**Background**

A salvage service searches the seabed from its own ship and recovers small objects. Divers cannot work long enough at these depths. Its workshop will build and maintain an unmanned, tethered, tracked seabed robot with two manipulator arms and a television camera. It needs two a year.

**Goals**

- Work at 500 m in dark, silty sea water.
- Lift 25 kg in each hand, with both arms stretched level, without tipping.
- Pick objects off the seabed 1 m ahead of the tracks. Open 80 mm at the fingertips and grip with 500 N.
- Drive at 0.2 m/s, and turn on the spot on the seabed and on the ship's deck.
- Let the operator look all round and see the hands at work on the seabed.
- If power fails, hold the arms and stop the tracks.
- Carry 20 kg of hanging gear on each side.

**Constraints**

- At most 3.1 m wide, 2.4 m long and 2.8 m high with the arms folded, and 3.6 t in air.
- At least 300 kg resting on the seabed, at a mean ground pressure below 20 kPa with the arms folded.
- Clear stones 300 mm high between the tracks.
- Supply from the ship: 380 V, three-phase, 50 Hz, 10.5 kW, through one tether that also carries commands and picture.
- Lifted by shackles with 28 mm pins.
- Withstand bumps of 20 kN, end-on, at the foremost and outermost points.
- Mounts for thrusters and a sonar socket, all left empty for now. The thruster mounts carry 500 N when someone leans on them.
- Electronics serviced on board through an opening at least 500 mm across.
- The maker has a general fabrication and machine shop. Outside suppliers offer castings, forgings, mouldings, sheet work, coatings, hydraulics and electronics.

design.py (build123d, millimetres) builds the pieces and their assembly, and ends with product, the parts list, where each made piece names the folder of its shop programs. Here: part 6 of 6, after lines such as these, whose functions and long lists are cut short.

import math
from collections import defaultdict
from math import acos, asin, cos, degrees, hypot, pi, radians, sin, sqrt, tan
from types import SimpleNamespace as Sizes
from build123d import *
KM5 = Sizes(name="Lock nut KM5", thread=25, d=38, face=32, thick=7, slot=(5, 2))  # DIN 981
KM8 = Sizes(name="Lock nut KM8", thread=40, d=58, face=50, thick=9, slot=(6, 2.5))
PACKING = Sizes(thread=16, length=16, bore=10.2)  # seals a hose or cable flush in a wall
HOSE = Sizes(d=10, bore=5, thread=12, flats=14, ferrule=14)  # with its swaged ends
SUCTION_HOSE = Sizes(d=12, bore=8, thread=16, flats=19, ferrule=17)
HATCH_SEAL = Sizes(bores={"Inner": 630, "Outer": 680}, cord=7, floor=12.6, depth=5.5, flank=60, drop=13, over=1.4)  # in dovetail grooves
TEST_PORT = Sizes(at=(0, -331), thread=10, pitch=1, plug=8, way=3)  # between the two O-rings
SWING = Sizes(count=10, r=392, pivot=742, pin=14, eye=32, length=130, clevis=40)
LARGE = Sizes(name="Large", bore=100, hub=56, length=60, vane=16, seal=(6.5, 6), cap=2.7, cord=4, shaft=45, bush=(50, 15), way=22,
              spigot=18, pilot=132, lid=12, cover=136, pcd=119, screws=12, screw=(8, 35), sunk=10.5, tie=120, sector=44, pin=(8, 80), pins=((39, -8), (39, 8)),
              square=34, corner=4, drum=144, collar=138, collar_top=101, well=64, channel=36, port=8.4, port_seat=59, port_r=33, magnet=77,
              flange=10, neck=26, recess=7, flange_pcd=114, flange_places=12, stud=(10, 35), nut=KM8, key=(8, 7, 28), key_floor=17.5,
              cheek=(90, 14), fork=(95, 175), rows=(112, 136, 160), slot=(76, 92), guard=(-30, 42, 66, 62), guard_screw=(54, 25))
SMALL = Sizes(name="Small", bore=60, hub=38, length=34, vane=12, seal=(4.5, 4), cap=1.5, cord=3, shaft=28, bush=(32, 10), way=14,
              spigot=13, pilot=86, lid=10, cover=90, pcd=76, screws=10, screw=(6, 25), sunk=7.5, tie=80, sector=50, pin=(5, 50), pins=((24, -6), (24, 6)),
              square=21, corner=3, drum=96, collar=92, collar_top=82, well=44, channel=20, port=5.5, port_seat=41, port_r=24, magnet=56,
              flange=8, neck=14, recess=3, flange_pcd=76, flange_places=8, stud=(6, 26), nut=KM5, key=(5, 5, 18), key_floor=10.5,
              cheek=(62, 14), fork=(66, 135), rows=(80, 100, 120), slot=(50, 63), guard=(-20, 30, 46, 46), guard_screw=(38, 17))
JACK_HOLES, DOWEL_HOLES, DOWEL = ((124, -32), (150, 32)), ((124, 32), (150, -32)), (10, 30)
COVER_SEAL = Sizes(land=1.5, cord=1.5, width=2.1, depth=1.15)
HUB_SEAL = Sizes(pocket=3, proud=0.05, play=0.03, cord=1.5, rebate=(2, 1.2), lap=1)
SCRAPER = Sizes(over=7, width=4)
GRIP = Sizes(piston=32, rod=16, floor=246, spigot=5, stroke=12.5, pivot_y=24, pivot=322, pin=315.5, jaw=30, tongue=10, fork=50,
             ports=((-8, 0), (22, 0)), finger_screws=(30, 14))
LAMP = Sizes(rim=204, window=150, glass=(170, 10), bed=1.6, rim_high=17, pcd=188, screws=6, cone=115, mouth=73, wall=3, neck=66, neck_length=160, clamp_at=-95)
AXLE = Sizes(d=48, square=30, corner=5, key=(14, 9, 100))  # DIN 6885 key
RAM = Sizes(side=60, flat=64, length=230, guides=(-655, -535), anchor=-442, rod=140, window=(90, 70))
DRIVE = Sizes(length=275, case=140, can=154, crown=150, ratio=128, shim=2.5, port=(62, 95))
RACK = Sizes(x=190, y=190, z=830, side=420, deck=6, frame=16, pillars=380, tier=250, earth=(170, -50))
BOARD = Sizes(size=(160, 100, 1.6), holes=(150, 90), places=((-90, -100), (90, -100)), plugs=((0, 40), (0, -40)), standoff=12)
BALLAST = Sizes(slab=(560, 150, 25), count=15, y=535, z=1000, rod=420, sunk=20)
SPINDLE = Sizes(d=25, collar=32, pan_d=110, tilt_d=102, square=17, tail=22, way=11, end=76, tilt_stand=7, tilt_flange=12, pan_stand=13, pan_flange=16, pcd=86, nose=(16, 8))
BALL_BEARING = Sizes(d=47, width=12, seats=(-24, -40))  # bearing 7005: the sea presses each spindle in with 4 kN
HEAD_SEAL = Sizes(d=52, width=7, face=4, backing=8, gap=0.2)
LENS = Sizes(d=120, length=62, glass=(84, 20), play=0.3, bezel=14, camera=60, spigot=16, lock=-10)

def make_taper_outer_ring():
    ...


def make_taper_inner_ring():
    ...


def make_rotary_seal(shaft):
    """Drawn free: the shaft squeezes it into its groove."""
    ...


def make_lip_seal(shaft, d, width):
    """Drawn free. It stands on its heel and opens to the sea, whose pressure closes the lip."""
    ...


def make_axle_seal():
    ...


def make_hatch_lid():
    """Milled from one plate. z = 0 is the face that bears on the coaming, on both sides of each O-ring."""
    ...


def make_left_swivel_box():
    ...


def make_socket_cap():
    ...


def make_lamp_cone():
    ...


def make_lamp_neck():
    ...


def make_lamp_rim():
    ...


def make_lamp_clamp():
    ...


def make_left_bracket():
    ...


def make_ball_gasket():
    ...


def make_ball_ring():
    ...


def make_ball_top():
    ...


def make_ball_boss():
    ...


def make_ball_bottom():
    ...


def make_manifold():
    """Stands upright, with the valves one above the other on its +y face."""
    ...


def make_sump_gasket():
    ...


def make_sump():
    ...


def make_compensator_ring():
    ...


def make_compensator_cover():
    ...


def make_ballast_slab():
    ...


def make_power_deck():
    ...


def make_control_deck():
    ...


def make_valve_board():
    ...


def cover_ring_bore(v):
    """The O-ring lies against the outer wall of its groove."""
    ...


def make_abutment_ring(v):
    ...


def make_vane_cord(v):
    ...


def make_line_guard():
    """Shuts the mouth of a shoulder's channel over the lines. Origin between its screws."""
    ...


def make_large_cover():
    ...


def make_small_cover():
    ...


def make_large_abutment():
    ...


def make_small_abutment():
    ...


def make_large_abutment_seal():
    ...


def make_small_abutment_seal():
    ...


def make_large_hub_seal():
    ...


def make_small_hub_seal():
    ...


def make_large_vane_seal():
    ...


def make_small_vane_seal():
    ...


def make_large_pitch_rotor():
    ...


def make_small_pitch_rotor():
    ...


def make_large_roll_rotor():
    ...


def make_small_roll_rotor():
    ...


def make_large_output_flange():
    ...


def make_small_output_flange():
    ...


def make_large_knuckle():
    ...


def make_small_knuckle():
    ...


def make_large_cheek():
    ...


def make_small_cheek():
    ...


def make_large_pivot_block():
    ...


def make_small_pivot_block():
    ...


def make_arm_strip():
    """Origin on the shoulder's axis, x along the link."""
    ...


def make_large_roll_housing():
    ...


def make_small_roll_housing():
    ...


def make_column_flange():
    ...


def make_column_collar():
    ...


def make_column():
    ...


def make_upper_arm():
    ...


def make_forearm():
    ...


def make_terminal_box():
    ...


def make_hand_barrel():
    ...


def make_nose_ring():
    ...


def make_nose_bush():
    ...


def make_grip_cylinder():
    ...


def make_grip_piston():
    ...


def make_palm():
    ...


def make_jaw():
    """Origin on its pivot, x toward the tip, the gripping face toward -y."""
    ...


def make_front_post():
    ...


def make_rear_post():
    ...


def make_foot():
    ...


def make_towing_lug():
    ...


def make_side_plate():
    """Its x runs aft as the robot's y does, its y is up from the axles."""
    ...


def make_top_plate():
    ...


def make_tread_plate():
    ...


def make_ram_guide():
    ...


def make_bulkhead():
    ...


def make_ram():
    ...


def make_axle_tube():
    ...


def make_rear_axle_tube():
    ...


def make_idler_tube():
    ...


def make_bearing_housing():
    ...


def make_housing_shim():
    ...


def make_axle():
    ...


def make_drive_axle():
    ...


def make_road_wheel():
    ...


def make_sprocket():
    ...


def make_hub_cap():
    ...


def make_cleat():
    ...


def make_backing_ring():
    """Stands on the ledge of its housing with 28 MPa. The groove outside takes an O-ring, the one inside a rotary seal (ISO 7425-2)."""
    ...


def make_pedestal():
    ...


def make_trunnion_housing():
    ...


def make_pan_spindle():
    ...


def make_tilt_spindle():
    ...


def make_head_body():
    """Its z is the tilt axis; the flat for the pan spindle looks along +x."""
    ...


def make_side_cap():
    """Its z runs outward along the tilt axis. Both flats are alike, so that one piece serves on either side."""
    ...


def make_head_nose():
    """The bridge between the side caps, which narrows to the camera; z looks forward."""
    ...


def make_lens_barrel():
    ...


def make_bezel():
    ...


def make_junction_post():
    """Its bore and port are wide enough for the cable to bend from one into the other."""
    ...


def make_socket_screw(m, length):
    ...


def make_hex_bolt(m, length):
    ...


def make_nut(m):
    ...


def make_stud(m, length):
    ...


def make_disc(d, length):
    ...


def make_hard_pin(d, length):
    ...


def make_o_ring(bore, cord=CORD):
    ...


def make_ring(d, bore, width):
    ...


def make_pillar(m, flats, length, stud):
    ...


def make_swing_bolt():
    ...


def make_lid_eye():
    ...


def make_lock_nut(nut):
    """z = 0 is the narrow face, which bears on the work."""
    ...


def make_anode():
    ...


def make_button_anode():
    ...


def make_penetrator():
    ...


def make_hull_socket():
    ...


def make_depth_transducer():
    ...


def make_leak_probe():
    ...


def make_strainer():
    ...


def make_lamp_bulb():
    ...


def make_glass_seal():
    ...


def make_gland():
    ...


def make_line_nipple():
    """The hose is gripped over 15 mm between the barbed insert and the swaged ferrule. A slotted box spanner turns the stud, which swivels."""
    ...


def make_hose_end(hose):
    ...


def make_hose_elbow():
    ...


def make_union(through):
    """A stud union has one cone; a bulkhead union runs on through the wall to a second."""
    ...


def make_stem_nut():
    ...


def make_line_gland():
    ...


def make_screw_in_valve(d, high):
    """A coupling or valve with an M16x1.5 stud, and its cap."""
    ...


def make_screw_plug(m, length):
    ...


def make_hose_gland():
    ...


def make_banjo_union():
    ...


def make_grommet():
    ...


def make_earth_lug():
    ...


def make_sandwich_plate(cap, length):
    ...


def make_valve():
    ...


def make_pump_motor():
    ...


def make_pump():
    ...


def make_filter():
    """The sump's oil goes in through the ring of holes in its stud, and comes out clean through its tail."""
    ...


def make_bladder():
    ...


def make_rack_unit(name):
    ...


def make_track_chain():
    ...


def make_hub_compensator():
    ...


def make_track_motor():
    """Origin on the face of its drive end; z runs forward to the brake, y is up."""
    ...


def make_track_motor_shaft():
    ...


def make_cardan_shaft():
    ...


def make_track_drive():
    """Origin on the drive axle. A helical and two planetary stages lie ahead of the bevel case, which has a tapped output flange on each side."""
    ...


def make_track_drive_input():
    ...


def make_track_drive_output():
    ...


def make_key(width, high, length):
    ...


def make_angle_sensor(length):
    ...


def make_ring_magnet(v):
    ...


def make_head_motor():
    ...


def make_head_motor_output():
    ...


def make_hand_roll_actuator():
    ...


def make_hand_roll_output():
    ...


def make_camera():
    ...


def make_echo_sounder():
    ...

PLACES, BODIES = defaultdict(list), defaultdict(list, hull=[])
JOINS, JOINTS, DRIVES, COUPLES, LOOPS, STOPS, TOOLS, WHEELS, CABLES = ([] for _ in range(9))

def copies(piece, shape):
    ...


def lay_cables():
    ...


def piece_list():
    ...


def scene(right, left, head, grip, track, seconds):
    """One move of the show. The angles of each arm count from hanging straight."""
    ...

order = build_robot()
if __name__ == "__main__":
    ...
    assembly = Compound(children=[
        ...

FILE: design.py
        *copies("Compensator ring", make_compensator_ring()),  # Compensator ring
        *copies("Left bracket", make_left_bracket()),  # Left bracket
        *copies("Left swivel box", make_left_swivel_box()),  # Left swivel box
        *copies("Socket cap", make_socket_cap()),  # Socket cap
        *copies("Penetrator", make_penetrator()),  # Penetrator
        *copies("Tether socket", make_hull_socket()),  # Tether socket
        *copies("Sonar socket", make_hull_socket()),  # Sonar socket
        *copies("Depth transducer", make_depth_transducer()),  # Depth transducer
        *copies("Leak probe", make_leak_probe()),  # Leak probe
        *copies("Anode", make_anode()),  # Anode
        *copies("Ballast rod", make_stud(12, BALLAST.rod)),  # Ballast rod
        *copies("Ballast slab", make_ballast_slab()),  # Ballast slab
        *copies("Nut M12", make_nut(12)),  # Nut M12
        *copies("Earth lug", make_earth_lug()),  # Earth lug
        *copies("Screw M8x16", make_socket_screw(8, 16)),  # Screw M8x16
        *copies("Power deck", make_power_deck()),  # Power deck
        *copies("Transformer", make_rack_unit("Transformer")),  # Transformer
        *copies("Screw M8x20", make_socket_screw(8, 20)),  # Screw M8x20
        *copies("Track controller", make_rack_unit("Track controller")),  # Track controller
        *copies("Contactor", make_rack_unit("Contactor")),  # Contactor
        *copies("Rack pillar", make_pillar(8, 17, RACK.tier, 20)),  # Rack pillar
        *copies("Control deck", make_control_deck()),  # Control deck
        *copies("Telemetry unit", make_rack_unit("Telemetry unit")),  # Telemetry unit
        *copies("Sensor pack", make_rack_unit("Sensor pack")),  # Sensor pack
        *copies("Board standoff", make_pillar(3, 5.5, BOARD.standoff, 6)),  # Board standoff
        *copies("Valve board", make_valve_board()),  # Valve board
        *copies("Screw M3x6", make_socket_screw(3, 6)),  # Screw M3x6
        *copies("Fill coupling", make_screw_in_valve(20, 45)),  # Fill coupling
        *copies("Tank relief valve", make_screw_in_valve(20, 36)),  # Tank relief valve
        *copies("Bleed valve", make_screw_in_valve(18, 24)),  # Bleed valve
        *copies("O-ring 128", make_o_ring(128)),  # O-ring 128
        *copies("Pump motor", make_pump_motor()),  # Pump motor
        *copies("Screw M8x35", make_socket_screw(8, 35)),  # Screw M8x35
        *copies("Pump", make_pump()),  # Pump
        *copies("Screw M8x25", make_socket_screw(8, 25)),  # Screw M8x25
        *copies("Sump gasket", make_sump_gasket()),  # Sump gasket
        *copies("Sump", make_sump()),  # Sump
        *copies("Packing sleeve", make_ring(PACKING.thread, PACKING.bore, PACKING.length)),  # Packing sleeve
        *copies("Screw M10x120", make_socket_screw(10, 120)),  # Screw M10x120
        *copies("Filter", make_filter()),  # Filter
        *copies("Bulkhead union", make_union(through=True)),  # Bulkhead union
        *copies("Stud union", make_union(through=False)),  # Stud union
        *copies("Hose end", make_hose_end(HOSE)),  # Hose end
        *copies("Hose elbow", make_hose_elbow()),  # Hose elbow
        *copies("Suction hose end", make_hose_end(SUCTION_HOSE)),  # Suction hose end
        *copies("Stem nut", make_stem_nut()),  # Stem nut
        *copies("Compensator cover", make_compensator_cover()),  # Compensator cover
        *copies("Bladder", make_bladder()),  # Bladder
        *copies("Strainer", make_strainer()),  # Strainer
        *copies("Head body", make_head_body()),  # Head body
        *copies("O-ring 100", make_o_ring(100)),  # O-ring 100

        *copies("Trunnion housing", make_trunnion_housing()),  # Trunnion housing
        *copies("Head bearing outer ring", make_ring(BALL_BEARING.d, SPINDLE.collar + 0.2, BALL_BEARING.width)),  # Head bearing outer ring
        *copies("Head bearing inner ring", make_ring(SPINDLE.collar, SPINDLE.d, BALL_BEARING.width)),  # Head bearing inner ring
        *copies("Backing ring", make_backing_ring()),  # Backing ring
        *copies("O-ring 48", make_o_ring(48)),  # O-ring 48
        *copies("Inner head seal", make_rotary_seal(SPINDLE.collar)),  # Inner head seal
        *copies("Head seal", make_lip_seal(SPINDLE.collar, HEAD_SEAL.d, HEAD_SEAL.width)),  # Head seal
        *copies("Tilt spindle", make_tilt_spindle()),  # Tilt spindle
        *copies("Lock nut KM5", make_lock_nut(KM5)),  # Lock nut KM5
        *copies("Head motor", make_head_motor()),  # Head motor
        *copies("Head motor output", make_head_motor_output()),  # Head motor output
        *copies("Screw M6x70", make_socket_screw(6, 70)),  # Screw M6x70
        *copies("Screw M5x16", make_socket_screw(5, 16)),  # Screw M5x16
        *copies("Side cap", make_side_cap()),  # Side cap
        *copies("Screw M6x40", make_socket_screw(6, 40)),  # Screw M6x40
        *copies("Junction post", make_junction_post()),  # Junction post
        *copies("Head nose", make_head_nose()),  # Head nose
        *copies("Echo sounder", make_echo_sounder()),  # Echo sounder
        *copies("Hose gland", make_hose_gland()),  # Hose gland
        *copies("Lens barrel", make_lens_barrel()),  # Lens barrel
        *copies("Camera", make_camera()),  # Camera
        *copies("Set screw M5x5", make_stud(5, 5)),  # Set screw M5x5
        *copies("O-ring 72", make_o_ring(72)),  # O-ring 72
        *copies("Window", make_disc(*LENS.glass)),  # Window
        *copies("O-ring 84", make_o_ring(84)),  # O-ring 84
        *copies("Bezel", make_bezel()),  # Bezel
        *copies("Screw M6x80", make_socket_screw(6, 80)),  # Screw M6x80
        *copies("O-ring 16", make_o_ring(16)),  # O-ring 16
        *copies("Pan spindle", make_pan_spindle()),  # Pan spindle
        *copies("Screw M6x25", make_socket_screw(6, 25)),  # Screw M6x25
        *copies("Pedestal", make_pedestal()),  # Pedestal
        *copies("O-ring 170", make_o_ring(170)),  # O-ring 170
        *copies("Bolt M10x25", make_hex_bolt(10, 25)),  # Bolt M10x25
        *copies("Inner hatch seal", make_o_ring(HATCH_SEAL.bores["Inner"], HATCH_SEAL.cord)),  # Inner hatch seal
        *copies("Outer hatch seal", make_o_ring(HATCH_SEAL.bores["Outer"], HATCH_SEAL.cord)),  # Outer hatch seal
        *copies("Hatch lid", make_hatch_lid()),  # Hatch lid
        *copies("Lid eye", make_lid_eye()),  # Lid eye
        *copies("Test plug", make_screw_plug(TEST_PORT.thread, TEST_PORT.plug)),  # Test plug
        *copies("Swing bolt", make_swing_bolt()),  # Swing bolt
        *copies("Clevis pin", make_disc(SWING.pin, SWING.clevis)),  # Clevis pin
        *copies("Nut M16", make_nut(16)),  # Nut M16
        *copies("Top plate", make_top_plate()),  # Top plate
        *copies("Side plate", make_side_plate()),  # Side plate
        *copies("Ram guide", make_ram_guide()),  # Ram guide
        *copies("Bulkhead", make_bulkhead()),  # Bulkhead
        *copies("Towing lug", make_towing_lug()),  # Towing lug
        *copies("Grommet", make_grommet()),  # Grommet
        *copies("Idler tube", make_idler_tube()),  # Idler tube
        *copies("Axle tube", make_axle_tube()),  # Axle tube
        *copies("Rear axle tube", make_rear_axle_tube()),  # Rear axle tube
        *copies("Hub compensator", make_hub_compensator()),  # Hub compensator
        *copies("Drive shim", make_ring(24, 13, DRIVE.shim)),  # Drive shim
        *copies("Ram", make_ram()),  # Ram
        *copies("Tension rod", make_stud(20, RAM.rod)),  # Tension rod
        *copies("Nut M20", make_nut(20)),  # Nut M20
        *copies("Track motor", make_track_motor()),  # Track motor
        *copies("Track motor shaft", make_track_motor_shaft()),  # Track motor shaft
        *copies("Cardan shaft", make_cardan_shaft()),  # Cardan shaft
        *copies("Track drive input", make_track_drive_input()),  # Track drive input
        *copies("Track drive", make_track_drive()),  # Track drive
        *copies("Track drive output", make_track_drive_output()),  # Track drive output
        *copies("Bolt M12x30", make_hex_bolt(12, 30)),  # Bolt M12x30
        *copies("Drive axle", make_drive_axle()),  # Drive axle
        *copies("Key", make_key(*AXLE.key)),  # Key
        *copies("Housing shim", make_housing_shim()),  # Housing shim
        *copies("O-ring 86", make_o_ring(86)),  # O-ring 86
        *copies("Taper bearing cup", make_taper_outer_ring()),  # Taper bearing cup
        *copies("Taper bearing cone", make_taper_inner_ring()),  # Taper bearing cone
        *copies("Bearing housing", make_bearing_housing()),  # Bearing housing
        *copies("Screw M10x20", make_socket_screw(10, 20)),  # Screw M10x20
        *copies("Axle seal", make_axle_seal()),  # Axle seal
        *copies("Sprocket", make_sprocket()),  # Sprocket
        *copies("Hub cap", make_hub_cap()),  # Hub cap
        *copies("Screw M6x20", make_socket_screw(6, 20)),  # Screw M6x20
        *copies("Axle", make_axle()),  # Axle
        *copies("Road wheel", make_road_wheel()),  # Road wheel
        *copies("Track chain", make_track_chain()),  # Track chain
        *copies("Cleat", make_cleat()),  # Cleat
        *copies("Tread plate", make_tread_plate()),  # Tread plate
        *copies("Bolt M8x25", make_hex_bolt(8, 25)),  # Bolt M8x25
        *copies("Foot", make_foot()),  # Foot
        *copies("Front post", make_front_post()),  # Front post
        *copies("Bolt M12x35", make_hex_bolt(12, 35)),  # Bolt M12x35
        *copies("Rear post", make_rear_post()),  # Rear post
        *copies("Post pin", make_disc(16, 120)),  # Post pin
        *copies("Lamp neck", make_lamp_neck()),  # Lamp neck
        *copies("Lamp cone", make_lamp_cone()),  # Lamp cone
        *copies("Lamp bulb", make_lamp_bulb()),  # Lamp bulb
        *copies("Glass seal", make_glass_seal()),  # Glass seal
        *copies("Lamp glass", make_disc(*LAMP.glass)),  # Lamp glass
        *copies("Lamp rim", make_lamp_rim()),  # Lamp rim
        *copies("Screw M6x16", make_socket_screw(6, 16)),  # Screw M6x16
        *copies("Gland", make_gland()),  # Gland
        *copies("Lamp clamp", make_lamp_clamp()),  # Lamp clamp
        *copies("Screw M10x30", make_socket_screw(10, 30)),  # Screw M10x30
        *copies("Screw M8x30", make_socket_screw(8, 30)),  # Screw M8x30
        *copies("Column", make_column()),  # Column
        *copies("Large shaft seal", make_rotary_seal(LARGE.shaft)),  # Large shaft seal
        *copies("Large bush", make_ring(LARGE.bush[0], LARGE.shaft, LARGE.bush[1])),  # Large bush
        *copies("Large hub O-ring", make_o_ring(LARGE.hub - 2 * HUB_SEAL.cord, HUB_SEAL.cord)),  # Large hub O-ring
        *copies("Large hub seal", make_large_hub_seal()),  # Large hub seal
        *copies("Large roll rotor", make_large_roll_rotor()),  # Large roll rotor
        *copies("Large vane seal", make_large_vane_seal()),  # Large vane seal
        *copies("Large abutment", make_large_abutment()),  # Large abutment
        *copies("Large abutment seal", make_large_abutment_seal()),  # Large abutment seal
        *copies("Large abutment pin", make_hard_pin(*LARGE.pin)),  # Large abutment pin
        *copies("Large cover", make_large_cover()),  # Large cover
        *copies("Large vane cord", make_vane_cord(LARGE)),  # Large vane cord
        *copies("Large abutment ring", make_abutment_ring(LARGE)),  # Large abutment ring
        *copies("Large cover O-ring", make_o_ring(cover_ring_bore(LARGE), COVER_SEAL.cord)),  # Large cover O-ring
        *copies("Large cover screw", make_socket_screw(*LARGE.screw)),  # Large cover screw
        *copies("Large tie screw", make_socket_screw(LARGE.screw[0], LARGE.tie)),  # Large tie screw
        *copies("Large scraper", make_lip_seal(LARGE.shaft, LARGE.shaft + SCRAPER.over, SCRAPER.width)),  # Large scraper
        *copies("Large ring magnet", make_ring_magnet(LARGE)),  # Large ring magnet
        *copies("Large roll sensor", make_angle_sensor(LARGE.flange + LARGE.neck)),  # Large roll sensor
        *copies("Line nipple", make_line_nipple()),  # Line nipple
        *copies("Column flange", make_column_flange()),  # Column flange
        *copies("Column collar", make_column_collar()),  # Column collar
        *copies("Screw M10x60", make_socket_screw(10, 60)),  # Screw M10x60
        *copies("Button anode", make_button_anode()),  # Button anode
        *copies("Large knuckle", make_large_knuckle()),  # Large knuckle
        *copies("Large pitch rotor", make_large_pitch_rotor()),  # Large pitch rotor
        *copies("Large output flange", make_large_output_flange()),  # Large output flange
        *copies("Large key", make_key(*LARGE.key)),  # Large key
        *copies("Large stud", make_stud(*LARGE.stud)),  # Large stud
        *copies("Nut M10", make_nut(10)),  # Nut M10
        *copies("Lock nut KM8", make_lock_nut(KM8)),  # Lock nut KM8
        *copies("Upper arm", make_upper_arm()),  # Upper arm
        *copies("Large roll housing", make_large_roll_housing()),  # Large roll housing
        *copies("Large cheek", make_large_cheek()),  # Large cheek
        *copies("Cheek dowel", make_disc(*DOWEL)),  # Cheek dowel
        *copies("Pitch sensor", make_angle_sensor(LARGE.cheek[1])),  # Pitch sensor
        *copies("Screw M6x8", make_socket_screw(6, 8)),  # Screw M6x8
        *copies("Arm strip", make_arm_strip()),  # Arm strip
        *copies("Line guard", make_line_guard()),  # Line guard
        *copies("Large pivot block", make_large_pivot_block()),  # Large pivot block
        *copies("Screw M5x30", make_socket_screw(5, 30)),  # Screw M5x30
        *copies("Forearm", make_forearm()),  # Forearm
        *copies("Small roll housing", make_small_roll_housing()),  # Small roll housing
        *copies("O-ring 28", make_o_ring(28)),  # O-ring 28
        *copies("Small shaft seal", make_rotary_seal(SMALL.shaft)),  # Small shaft seal
        *copies("Small bush", make_ring(SMALL.bush[0], SMALL.shaft, SMALL.bush[1])),  # Small bush
        *copies("Small hub O-ring", make_o_ring(SMALL.hub - 2 * HUB_SEAL.cord, HUB_SEAL.cord)),  # Small hub O-ring
        *copies("Small hub seal", make_small_hub_seal()),  # Small hub seal
        *copies("Small roll rotor", make_small_roll_rotor()),  # Small roll rotor
        *copies("Small vane seal", make_small_vane_seal()),  # Small vane seal
        *copies("Small abutment", make_small_abutment()),  # Small abutment
        *copies("Small abutment seal", make_small_abutment_seal()),  # Small abutment seal
        *copies("Small abutment pin", make_hard_pin(*SMALL.pin)),  # Small abutment pin
        *copies("Small cover", make_small_cover()),  # Small cover
        *copies("Screw M5x12", make_socket_screw(5, 12)),  # Screw M5x12
        *copies("Small vane cord", make_vane_cord(SMALL)),  # Small vane cord
        *copies("Small abutment ring", make_abutment_ring(SMALL)),  # Small abutment ring
        *copies("Small cover O-ring", make_o_ring(cover_ring_bore(SMALL), COVER_SEAL.cord)),  # Small cover O-ring
        *copies("Small cover screw", make_socket_screw(*SMALL.screw)),  # Small cover screw
        *copies("Small tie screw", make_socket_screw(SMALL.screw[0], SMALL.tie)),  # Small tie screw
        *copies("Small scraper", make_lip_seal(SMALL.shaft, SMALL.shaft + SCRAPER.over, SCRAPER.width)),  # Small scraper
        *copies("Small ring magnet", make_ring_magnet(SMALL)),  # Small ring magnet
        *copies("Small roll sensor", make_angle_sensor(SMALL.flange + SMALL.neck)),  # Small roll sensor
        *copies("Terminal box", make_terminal_box()),  # Terminal box
        *copies("Small knuckle", make_small_knuckle()),  # Small knuckle
        *copies("Small pitch rotor", make_small_pitch_rotor()),  # Small pitch rotor
        *copies("Small output flange", make_small_output_flange()),  # Small output flange
        *copies("Small key", make_key(*SMALL.key)),  # Small key
        *copies("Small stud", make_stud(*SMALL.stud)),  # Small stud
        *copies("Nut M6", make_nut(6)),  # Nut M6
        *copies("Hand barrel", make_hand_barrel()),  # Hand barrel
        *copies("Hand roll actuator", make_hand_roll_actuator()),  # Hand roll actuator
        *copies("Hand roll output", make_hand_roll_output()),  # Hand roll output
        *copies("Nose ring", make_nose_ring()),  # Nose ring
        *copies("Nose bush", make_nose_bush()),  # Nose bush
        *copies("Screw M6x60", make_socket_screw(6, 60)),  # Screw M6x60
        *copies("O-ring 5", make_o_ring(5)),  # O-ring 5
        *copies("Grip cylinder", make_grip_cylinder()),  # Grip cylinder
        *copies("Screw M6x50", make_socket_screw(6, 50)),  # Screw M6x50
        *copies("Grip piston", make_grip_piston()),  # Grip piston
        *copies("O-ring 32", make_o_ring(32)),  # O-ring 32
        *copies("Palm", make_palm()),  # Palm
        *copies("Jaw", make_jaw()),  # Jaw
        *copies("Jaw pin", make_disc(8, GRIP.fork)),  # Jaw pin
        *copies("Crosshead pin", make_hard_pin(6, 28)),  # Crosshead pin
        *copies("Set screw M8x8", make_stud(8, 8)),  # Set screw M8x8
        *copies("Small cheek", make_small_cheek()),  # Small cheek
        *copies("Small pivot block", make_small_pivot_block()),  # Small pivot block
        *copies("Screw M10x35", make_socket_screw(10, 35)),  # Screw M10x35
        *copies("Line gland", make_line_gland()),  # Line gland
        *copies("Manifold", make_manifold()),  # Manifold
        *copies("Banjo union", make_banjo_union()),  # Banjo union
        *copies("Valve", make_valve()),  # Valve
        *copies("Relief plate", make_sandwich_plate(16, 116)),  # Relief plate
        *copies("Counterbalance plate", make_sandwich_plate(22, 144)),  # Counterbalance plate
        *copies("Check plate", make_sandwich_plate(19, 82)),  # Check plate
        *copies("Screw M5x100", make_socket_screw(5, 100)),  # Screw M5x100
        *copies("Gallery plug", make_screw_plug(PACKING.thread, 10)),  # Gallery plug
        *copies("Ball gasket", make_ball_gasket()),  # Ball gasket
        *copies("Ball ring", make_ball_ring()),  # Ball ring
        *copies("Ball bottom", make_ball_bottom()),  # Ball bottom
        *copies("Ball boss", make_ball_boss()),  # Ball boss
        *copies("Ball top", make_ball_top()),  # Ball top
        *copies("Bolt M8x40", make_hex_bolt(8, 40)),  # Bolt M8x40
    ])

    product = {
        "name": "Tracked seabed work robot",
        "yearly": 2,
        "pieces": piece_list(),
        "bodies": dict(BODIES),
        "joins": JOINS,
        "joints": JOINTS,
        "stops": STOPS,
        "loops": LOOPS,
        "couples": COUPLES,
        "rolls": {"along": [0, -1, 0], "wheels": WHEELS, "driven_by": "right track"},  # it runs on its cleats, and each crawler has its own drive
        "drives": DRIVES,
        "tools": TOOLS,
        # 380 V three-phase, 32 A: from the ship to the tether socket, and by a 14 mm cable to the contactor. The console's stop button
        #   and the insulation monitor lie in the loop of its coil: when it opens, pump and tracks stop, brakes fall in and valves centre.
        # Earth: from the tether socket to a screw of its own on the hull, from a second to the transformer, and a core in each 380 V and 220 V cable.
        # From the contactor: pump motor (3.5 A, 10 mm cable), transformer (2.5 A) and both track controllers (13 A each), 8 mm cables.
        # 220 V DC, 20 A each: track controller to its motor (16 A) by one 10 mm cable down the front post; brake, tachometer and thermal protector by a second.
        # Commands: from the tether's coaxial contact to the telemetry unit, and from there by a 6 mm cable each to both track controllers
        #   (speed, direction, enable), to the pump's starter in the contactor and to both valve boards. Without its enable a controller stops and brakes.
        # 24 V DC, 60 A: transformer to the telemetry unit by two 9 mm cores of 16 mm2 (good for 80 A; the loads take 35). It feeds four lamps (6.3 A each, by relays
        #   and 8 mm cables), the pan and tilt motors (1.5 A peak, by its bridges), camera and echo sounder (6 mm cable up the hollow spindles), sensor pack and valve boards.
        # The sensor pack feeds and reads the depth transducer in the belly and the leak probe in the bilge, by a 5 mm two-core cable each. A leak opens the contactor.
        # Each valve board switches sixteen coils of 0.33 A through one 10 mm cable, which also feeds the arm's angle sensors with 5 V and brings back their signals.
        # Oil at 21 MPa, 3.3 l/min at most: sump, filter, pump, the manifold in each shoulder sphere, and two 4 mm lines from each valve stack to its actuator.
        #   The stack's flow regulator sets the speed of the axis and its relief plate the torque. Its counterbalance plate holds the load,
        #   and lets it down only as fast as oil is fed: with 500 N m on the shoulder that takes 3 MPa on the inlet.
        #   The pump strokes back at 21 MPa and gives only what the valves take. At rest its own 130 W warm the tank 9 K over the sea;
        #   all other oil returns through the spheres, whose 1.1 m2 shed the full 1.2 kW at 11 K.
        "cables": lay_cables(),
        "order": order,
        "show": [
            scene((10, 30, 10, -104, 14, -30, 0), (3, 22, -17, -102, 40, -26, 0), head=(-15, 20), grip=0, track=30, seconds=0.7),
            scene((0, 95, 0, -100, 0, -50, 0), (5, 95, 0, -102, 0, -55, 0), head=(-35, 10), grip=GRIP.stroke, track=200, seconds=1.5),
            scene((20, 80, 0, -50, 0, -30, 0), (-4, 85, 0, -30, 0, -35, 90), head=(0, -19), grip=GRIP.stroke, track=260, seconds=1.5),
            scene((20, 80, 0, -50, 0, -30, 0), (-4, 85, 0, -30, 0, -35, 90), head=(0, -19), grip=2, track=260, seconds=0.5),
            scene((22, 85, 0, 50, 0, 30, 160), (15, 55, 0, 40, 60, 10, -60), head=(10, -10), grip=2, track=260, seconds=2),
        ],
        # The mass is an estimate; its 80 kg of oil aren't drawn.
        "spec": {"size": [2780, 2160, 2505], "grams": 3000000, "volts": 380, "watts": 10500, "ip": 68},
    }
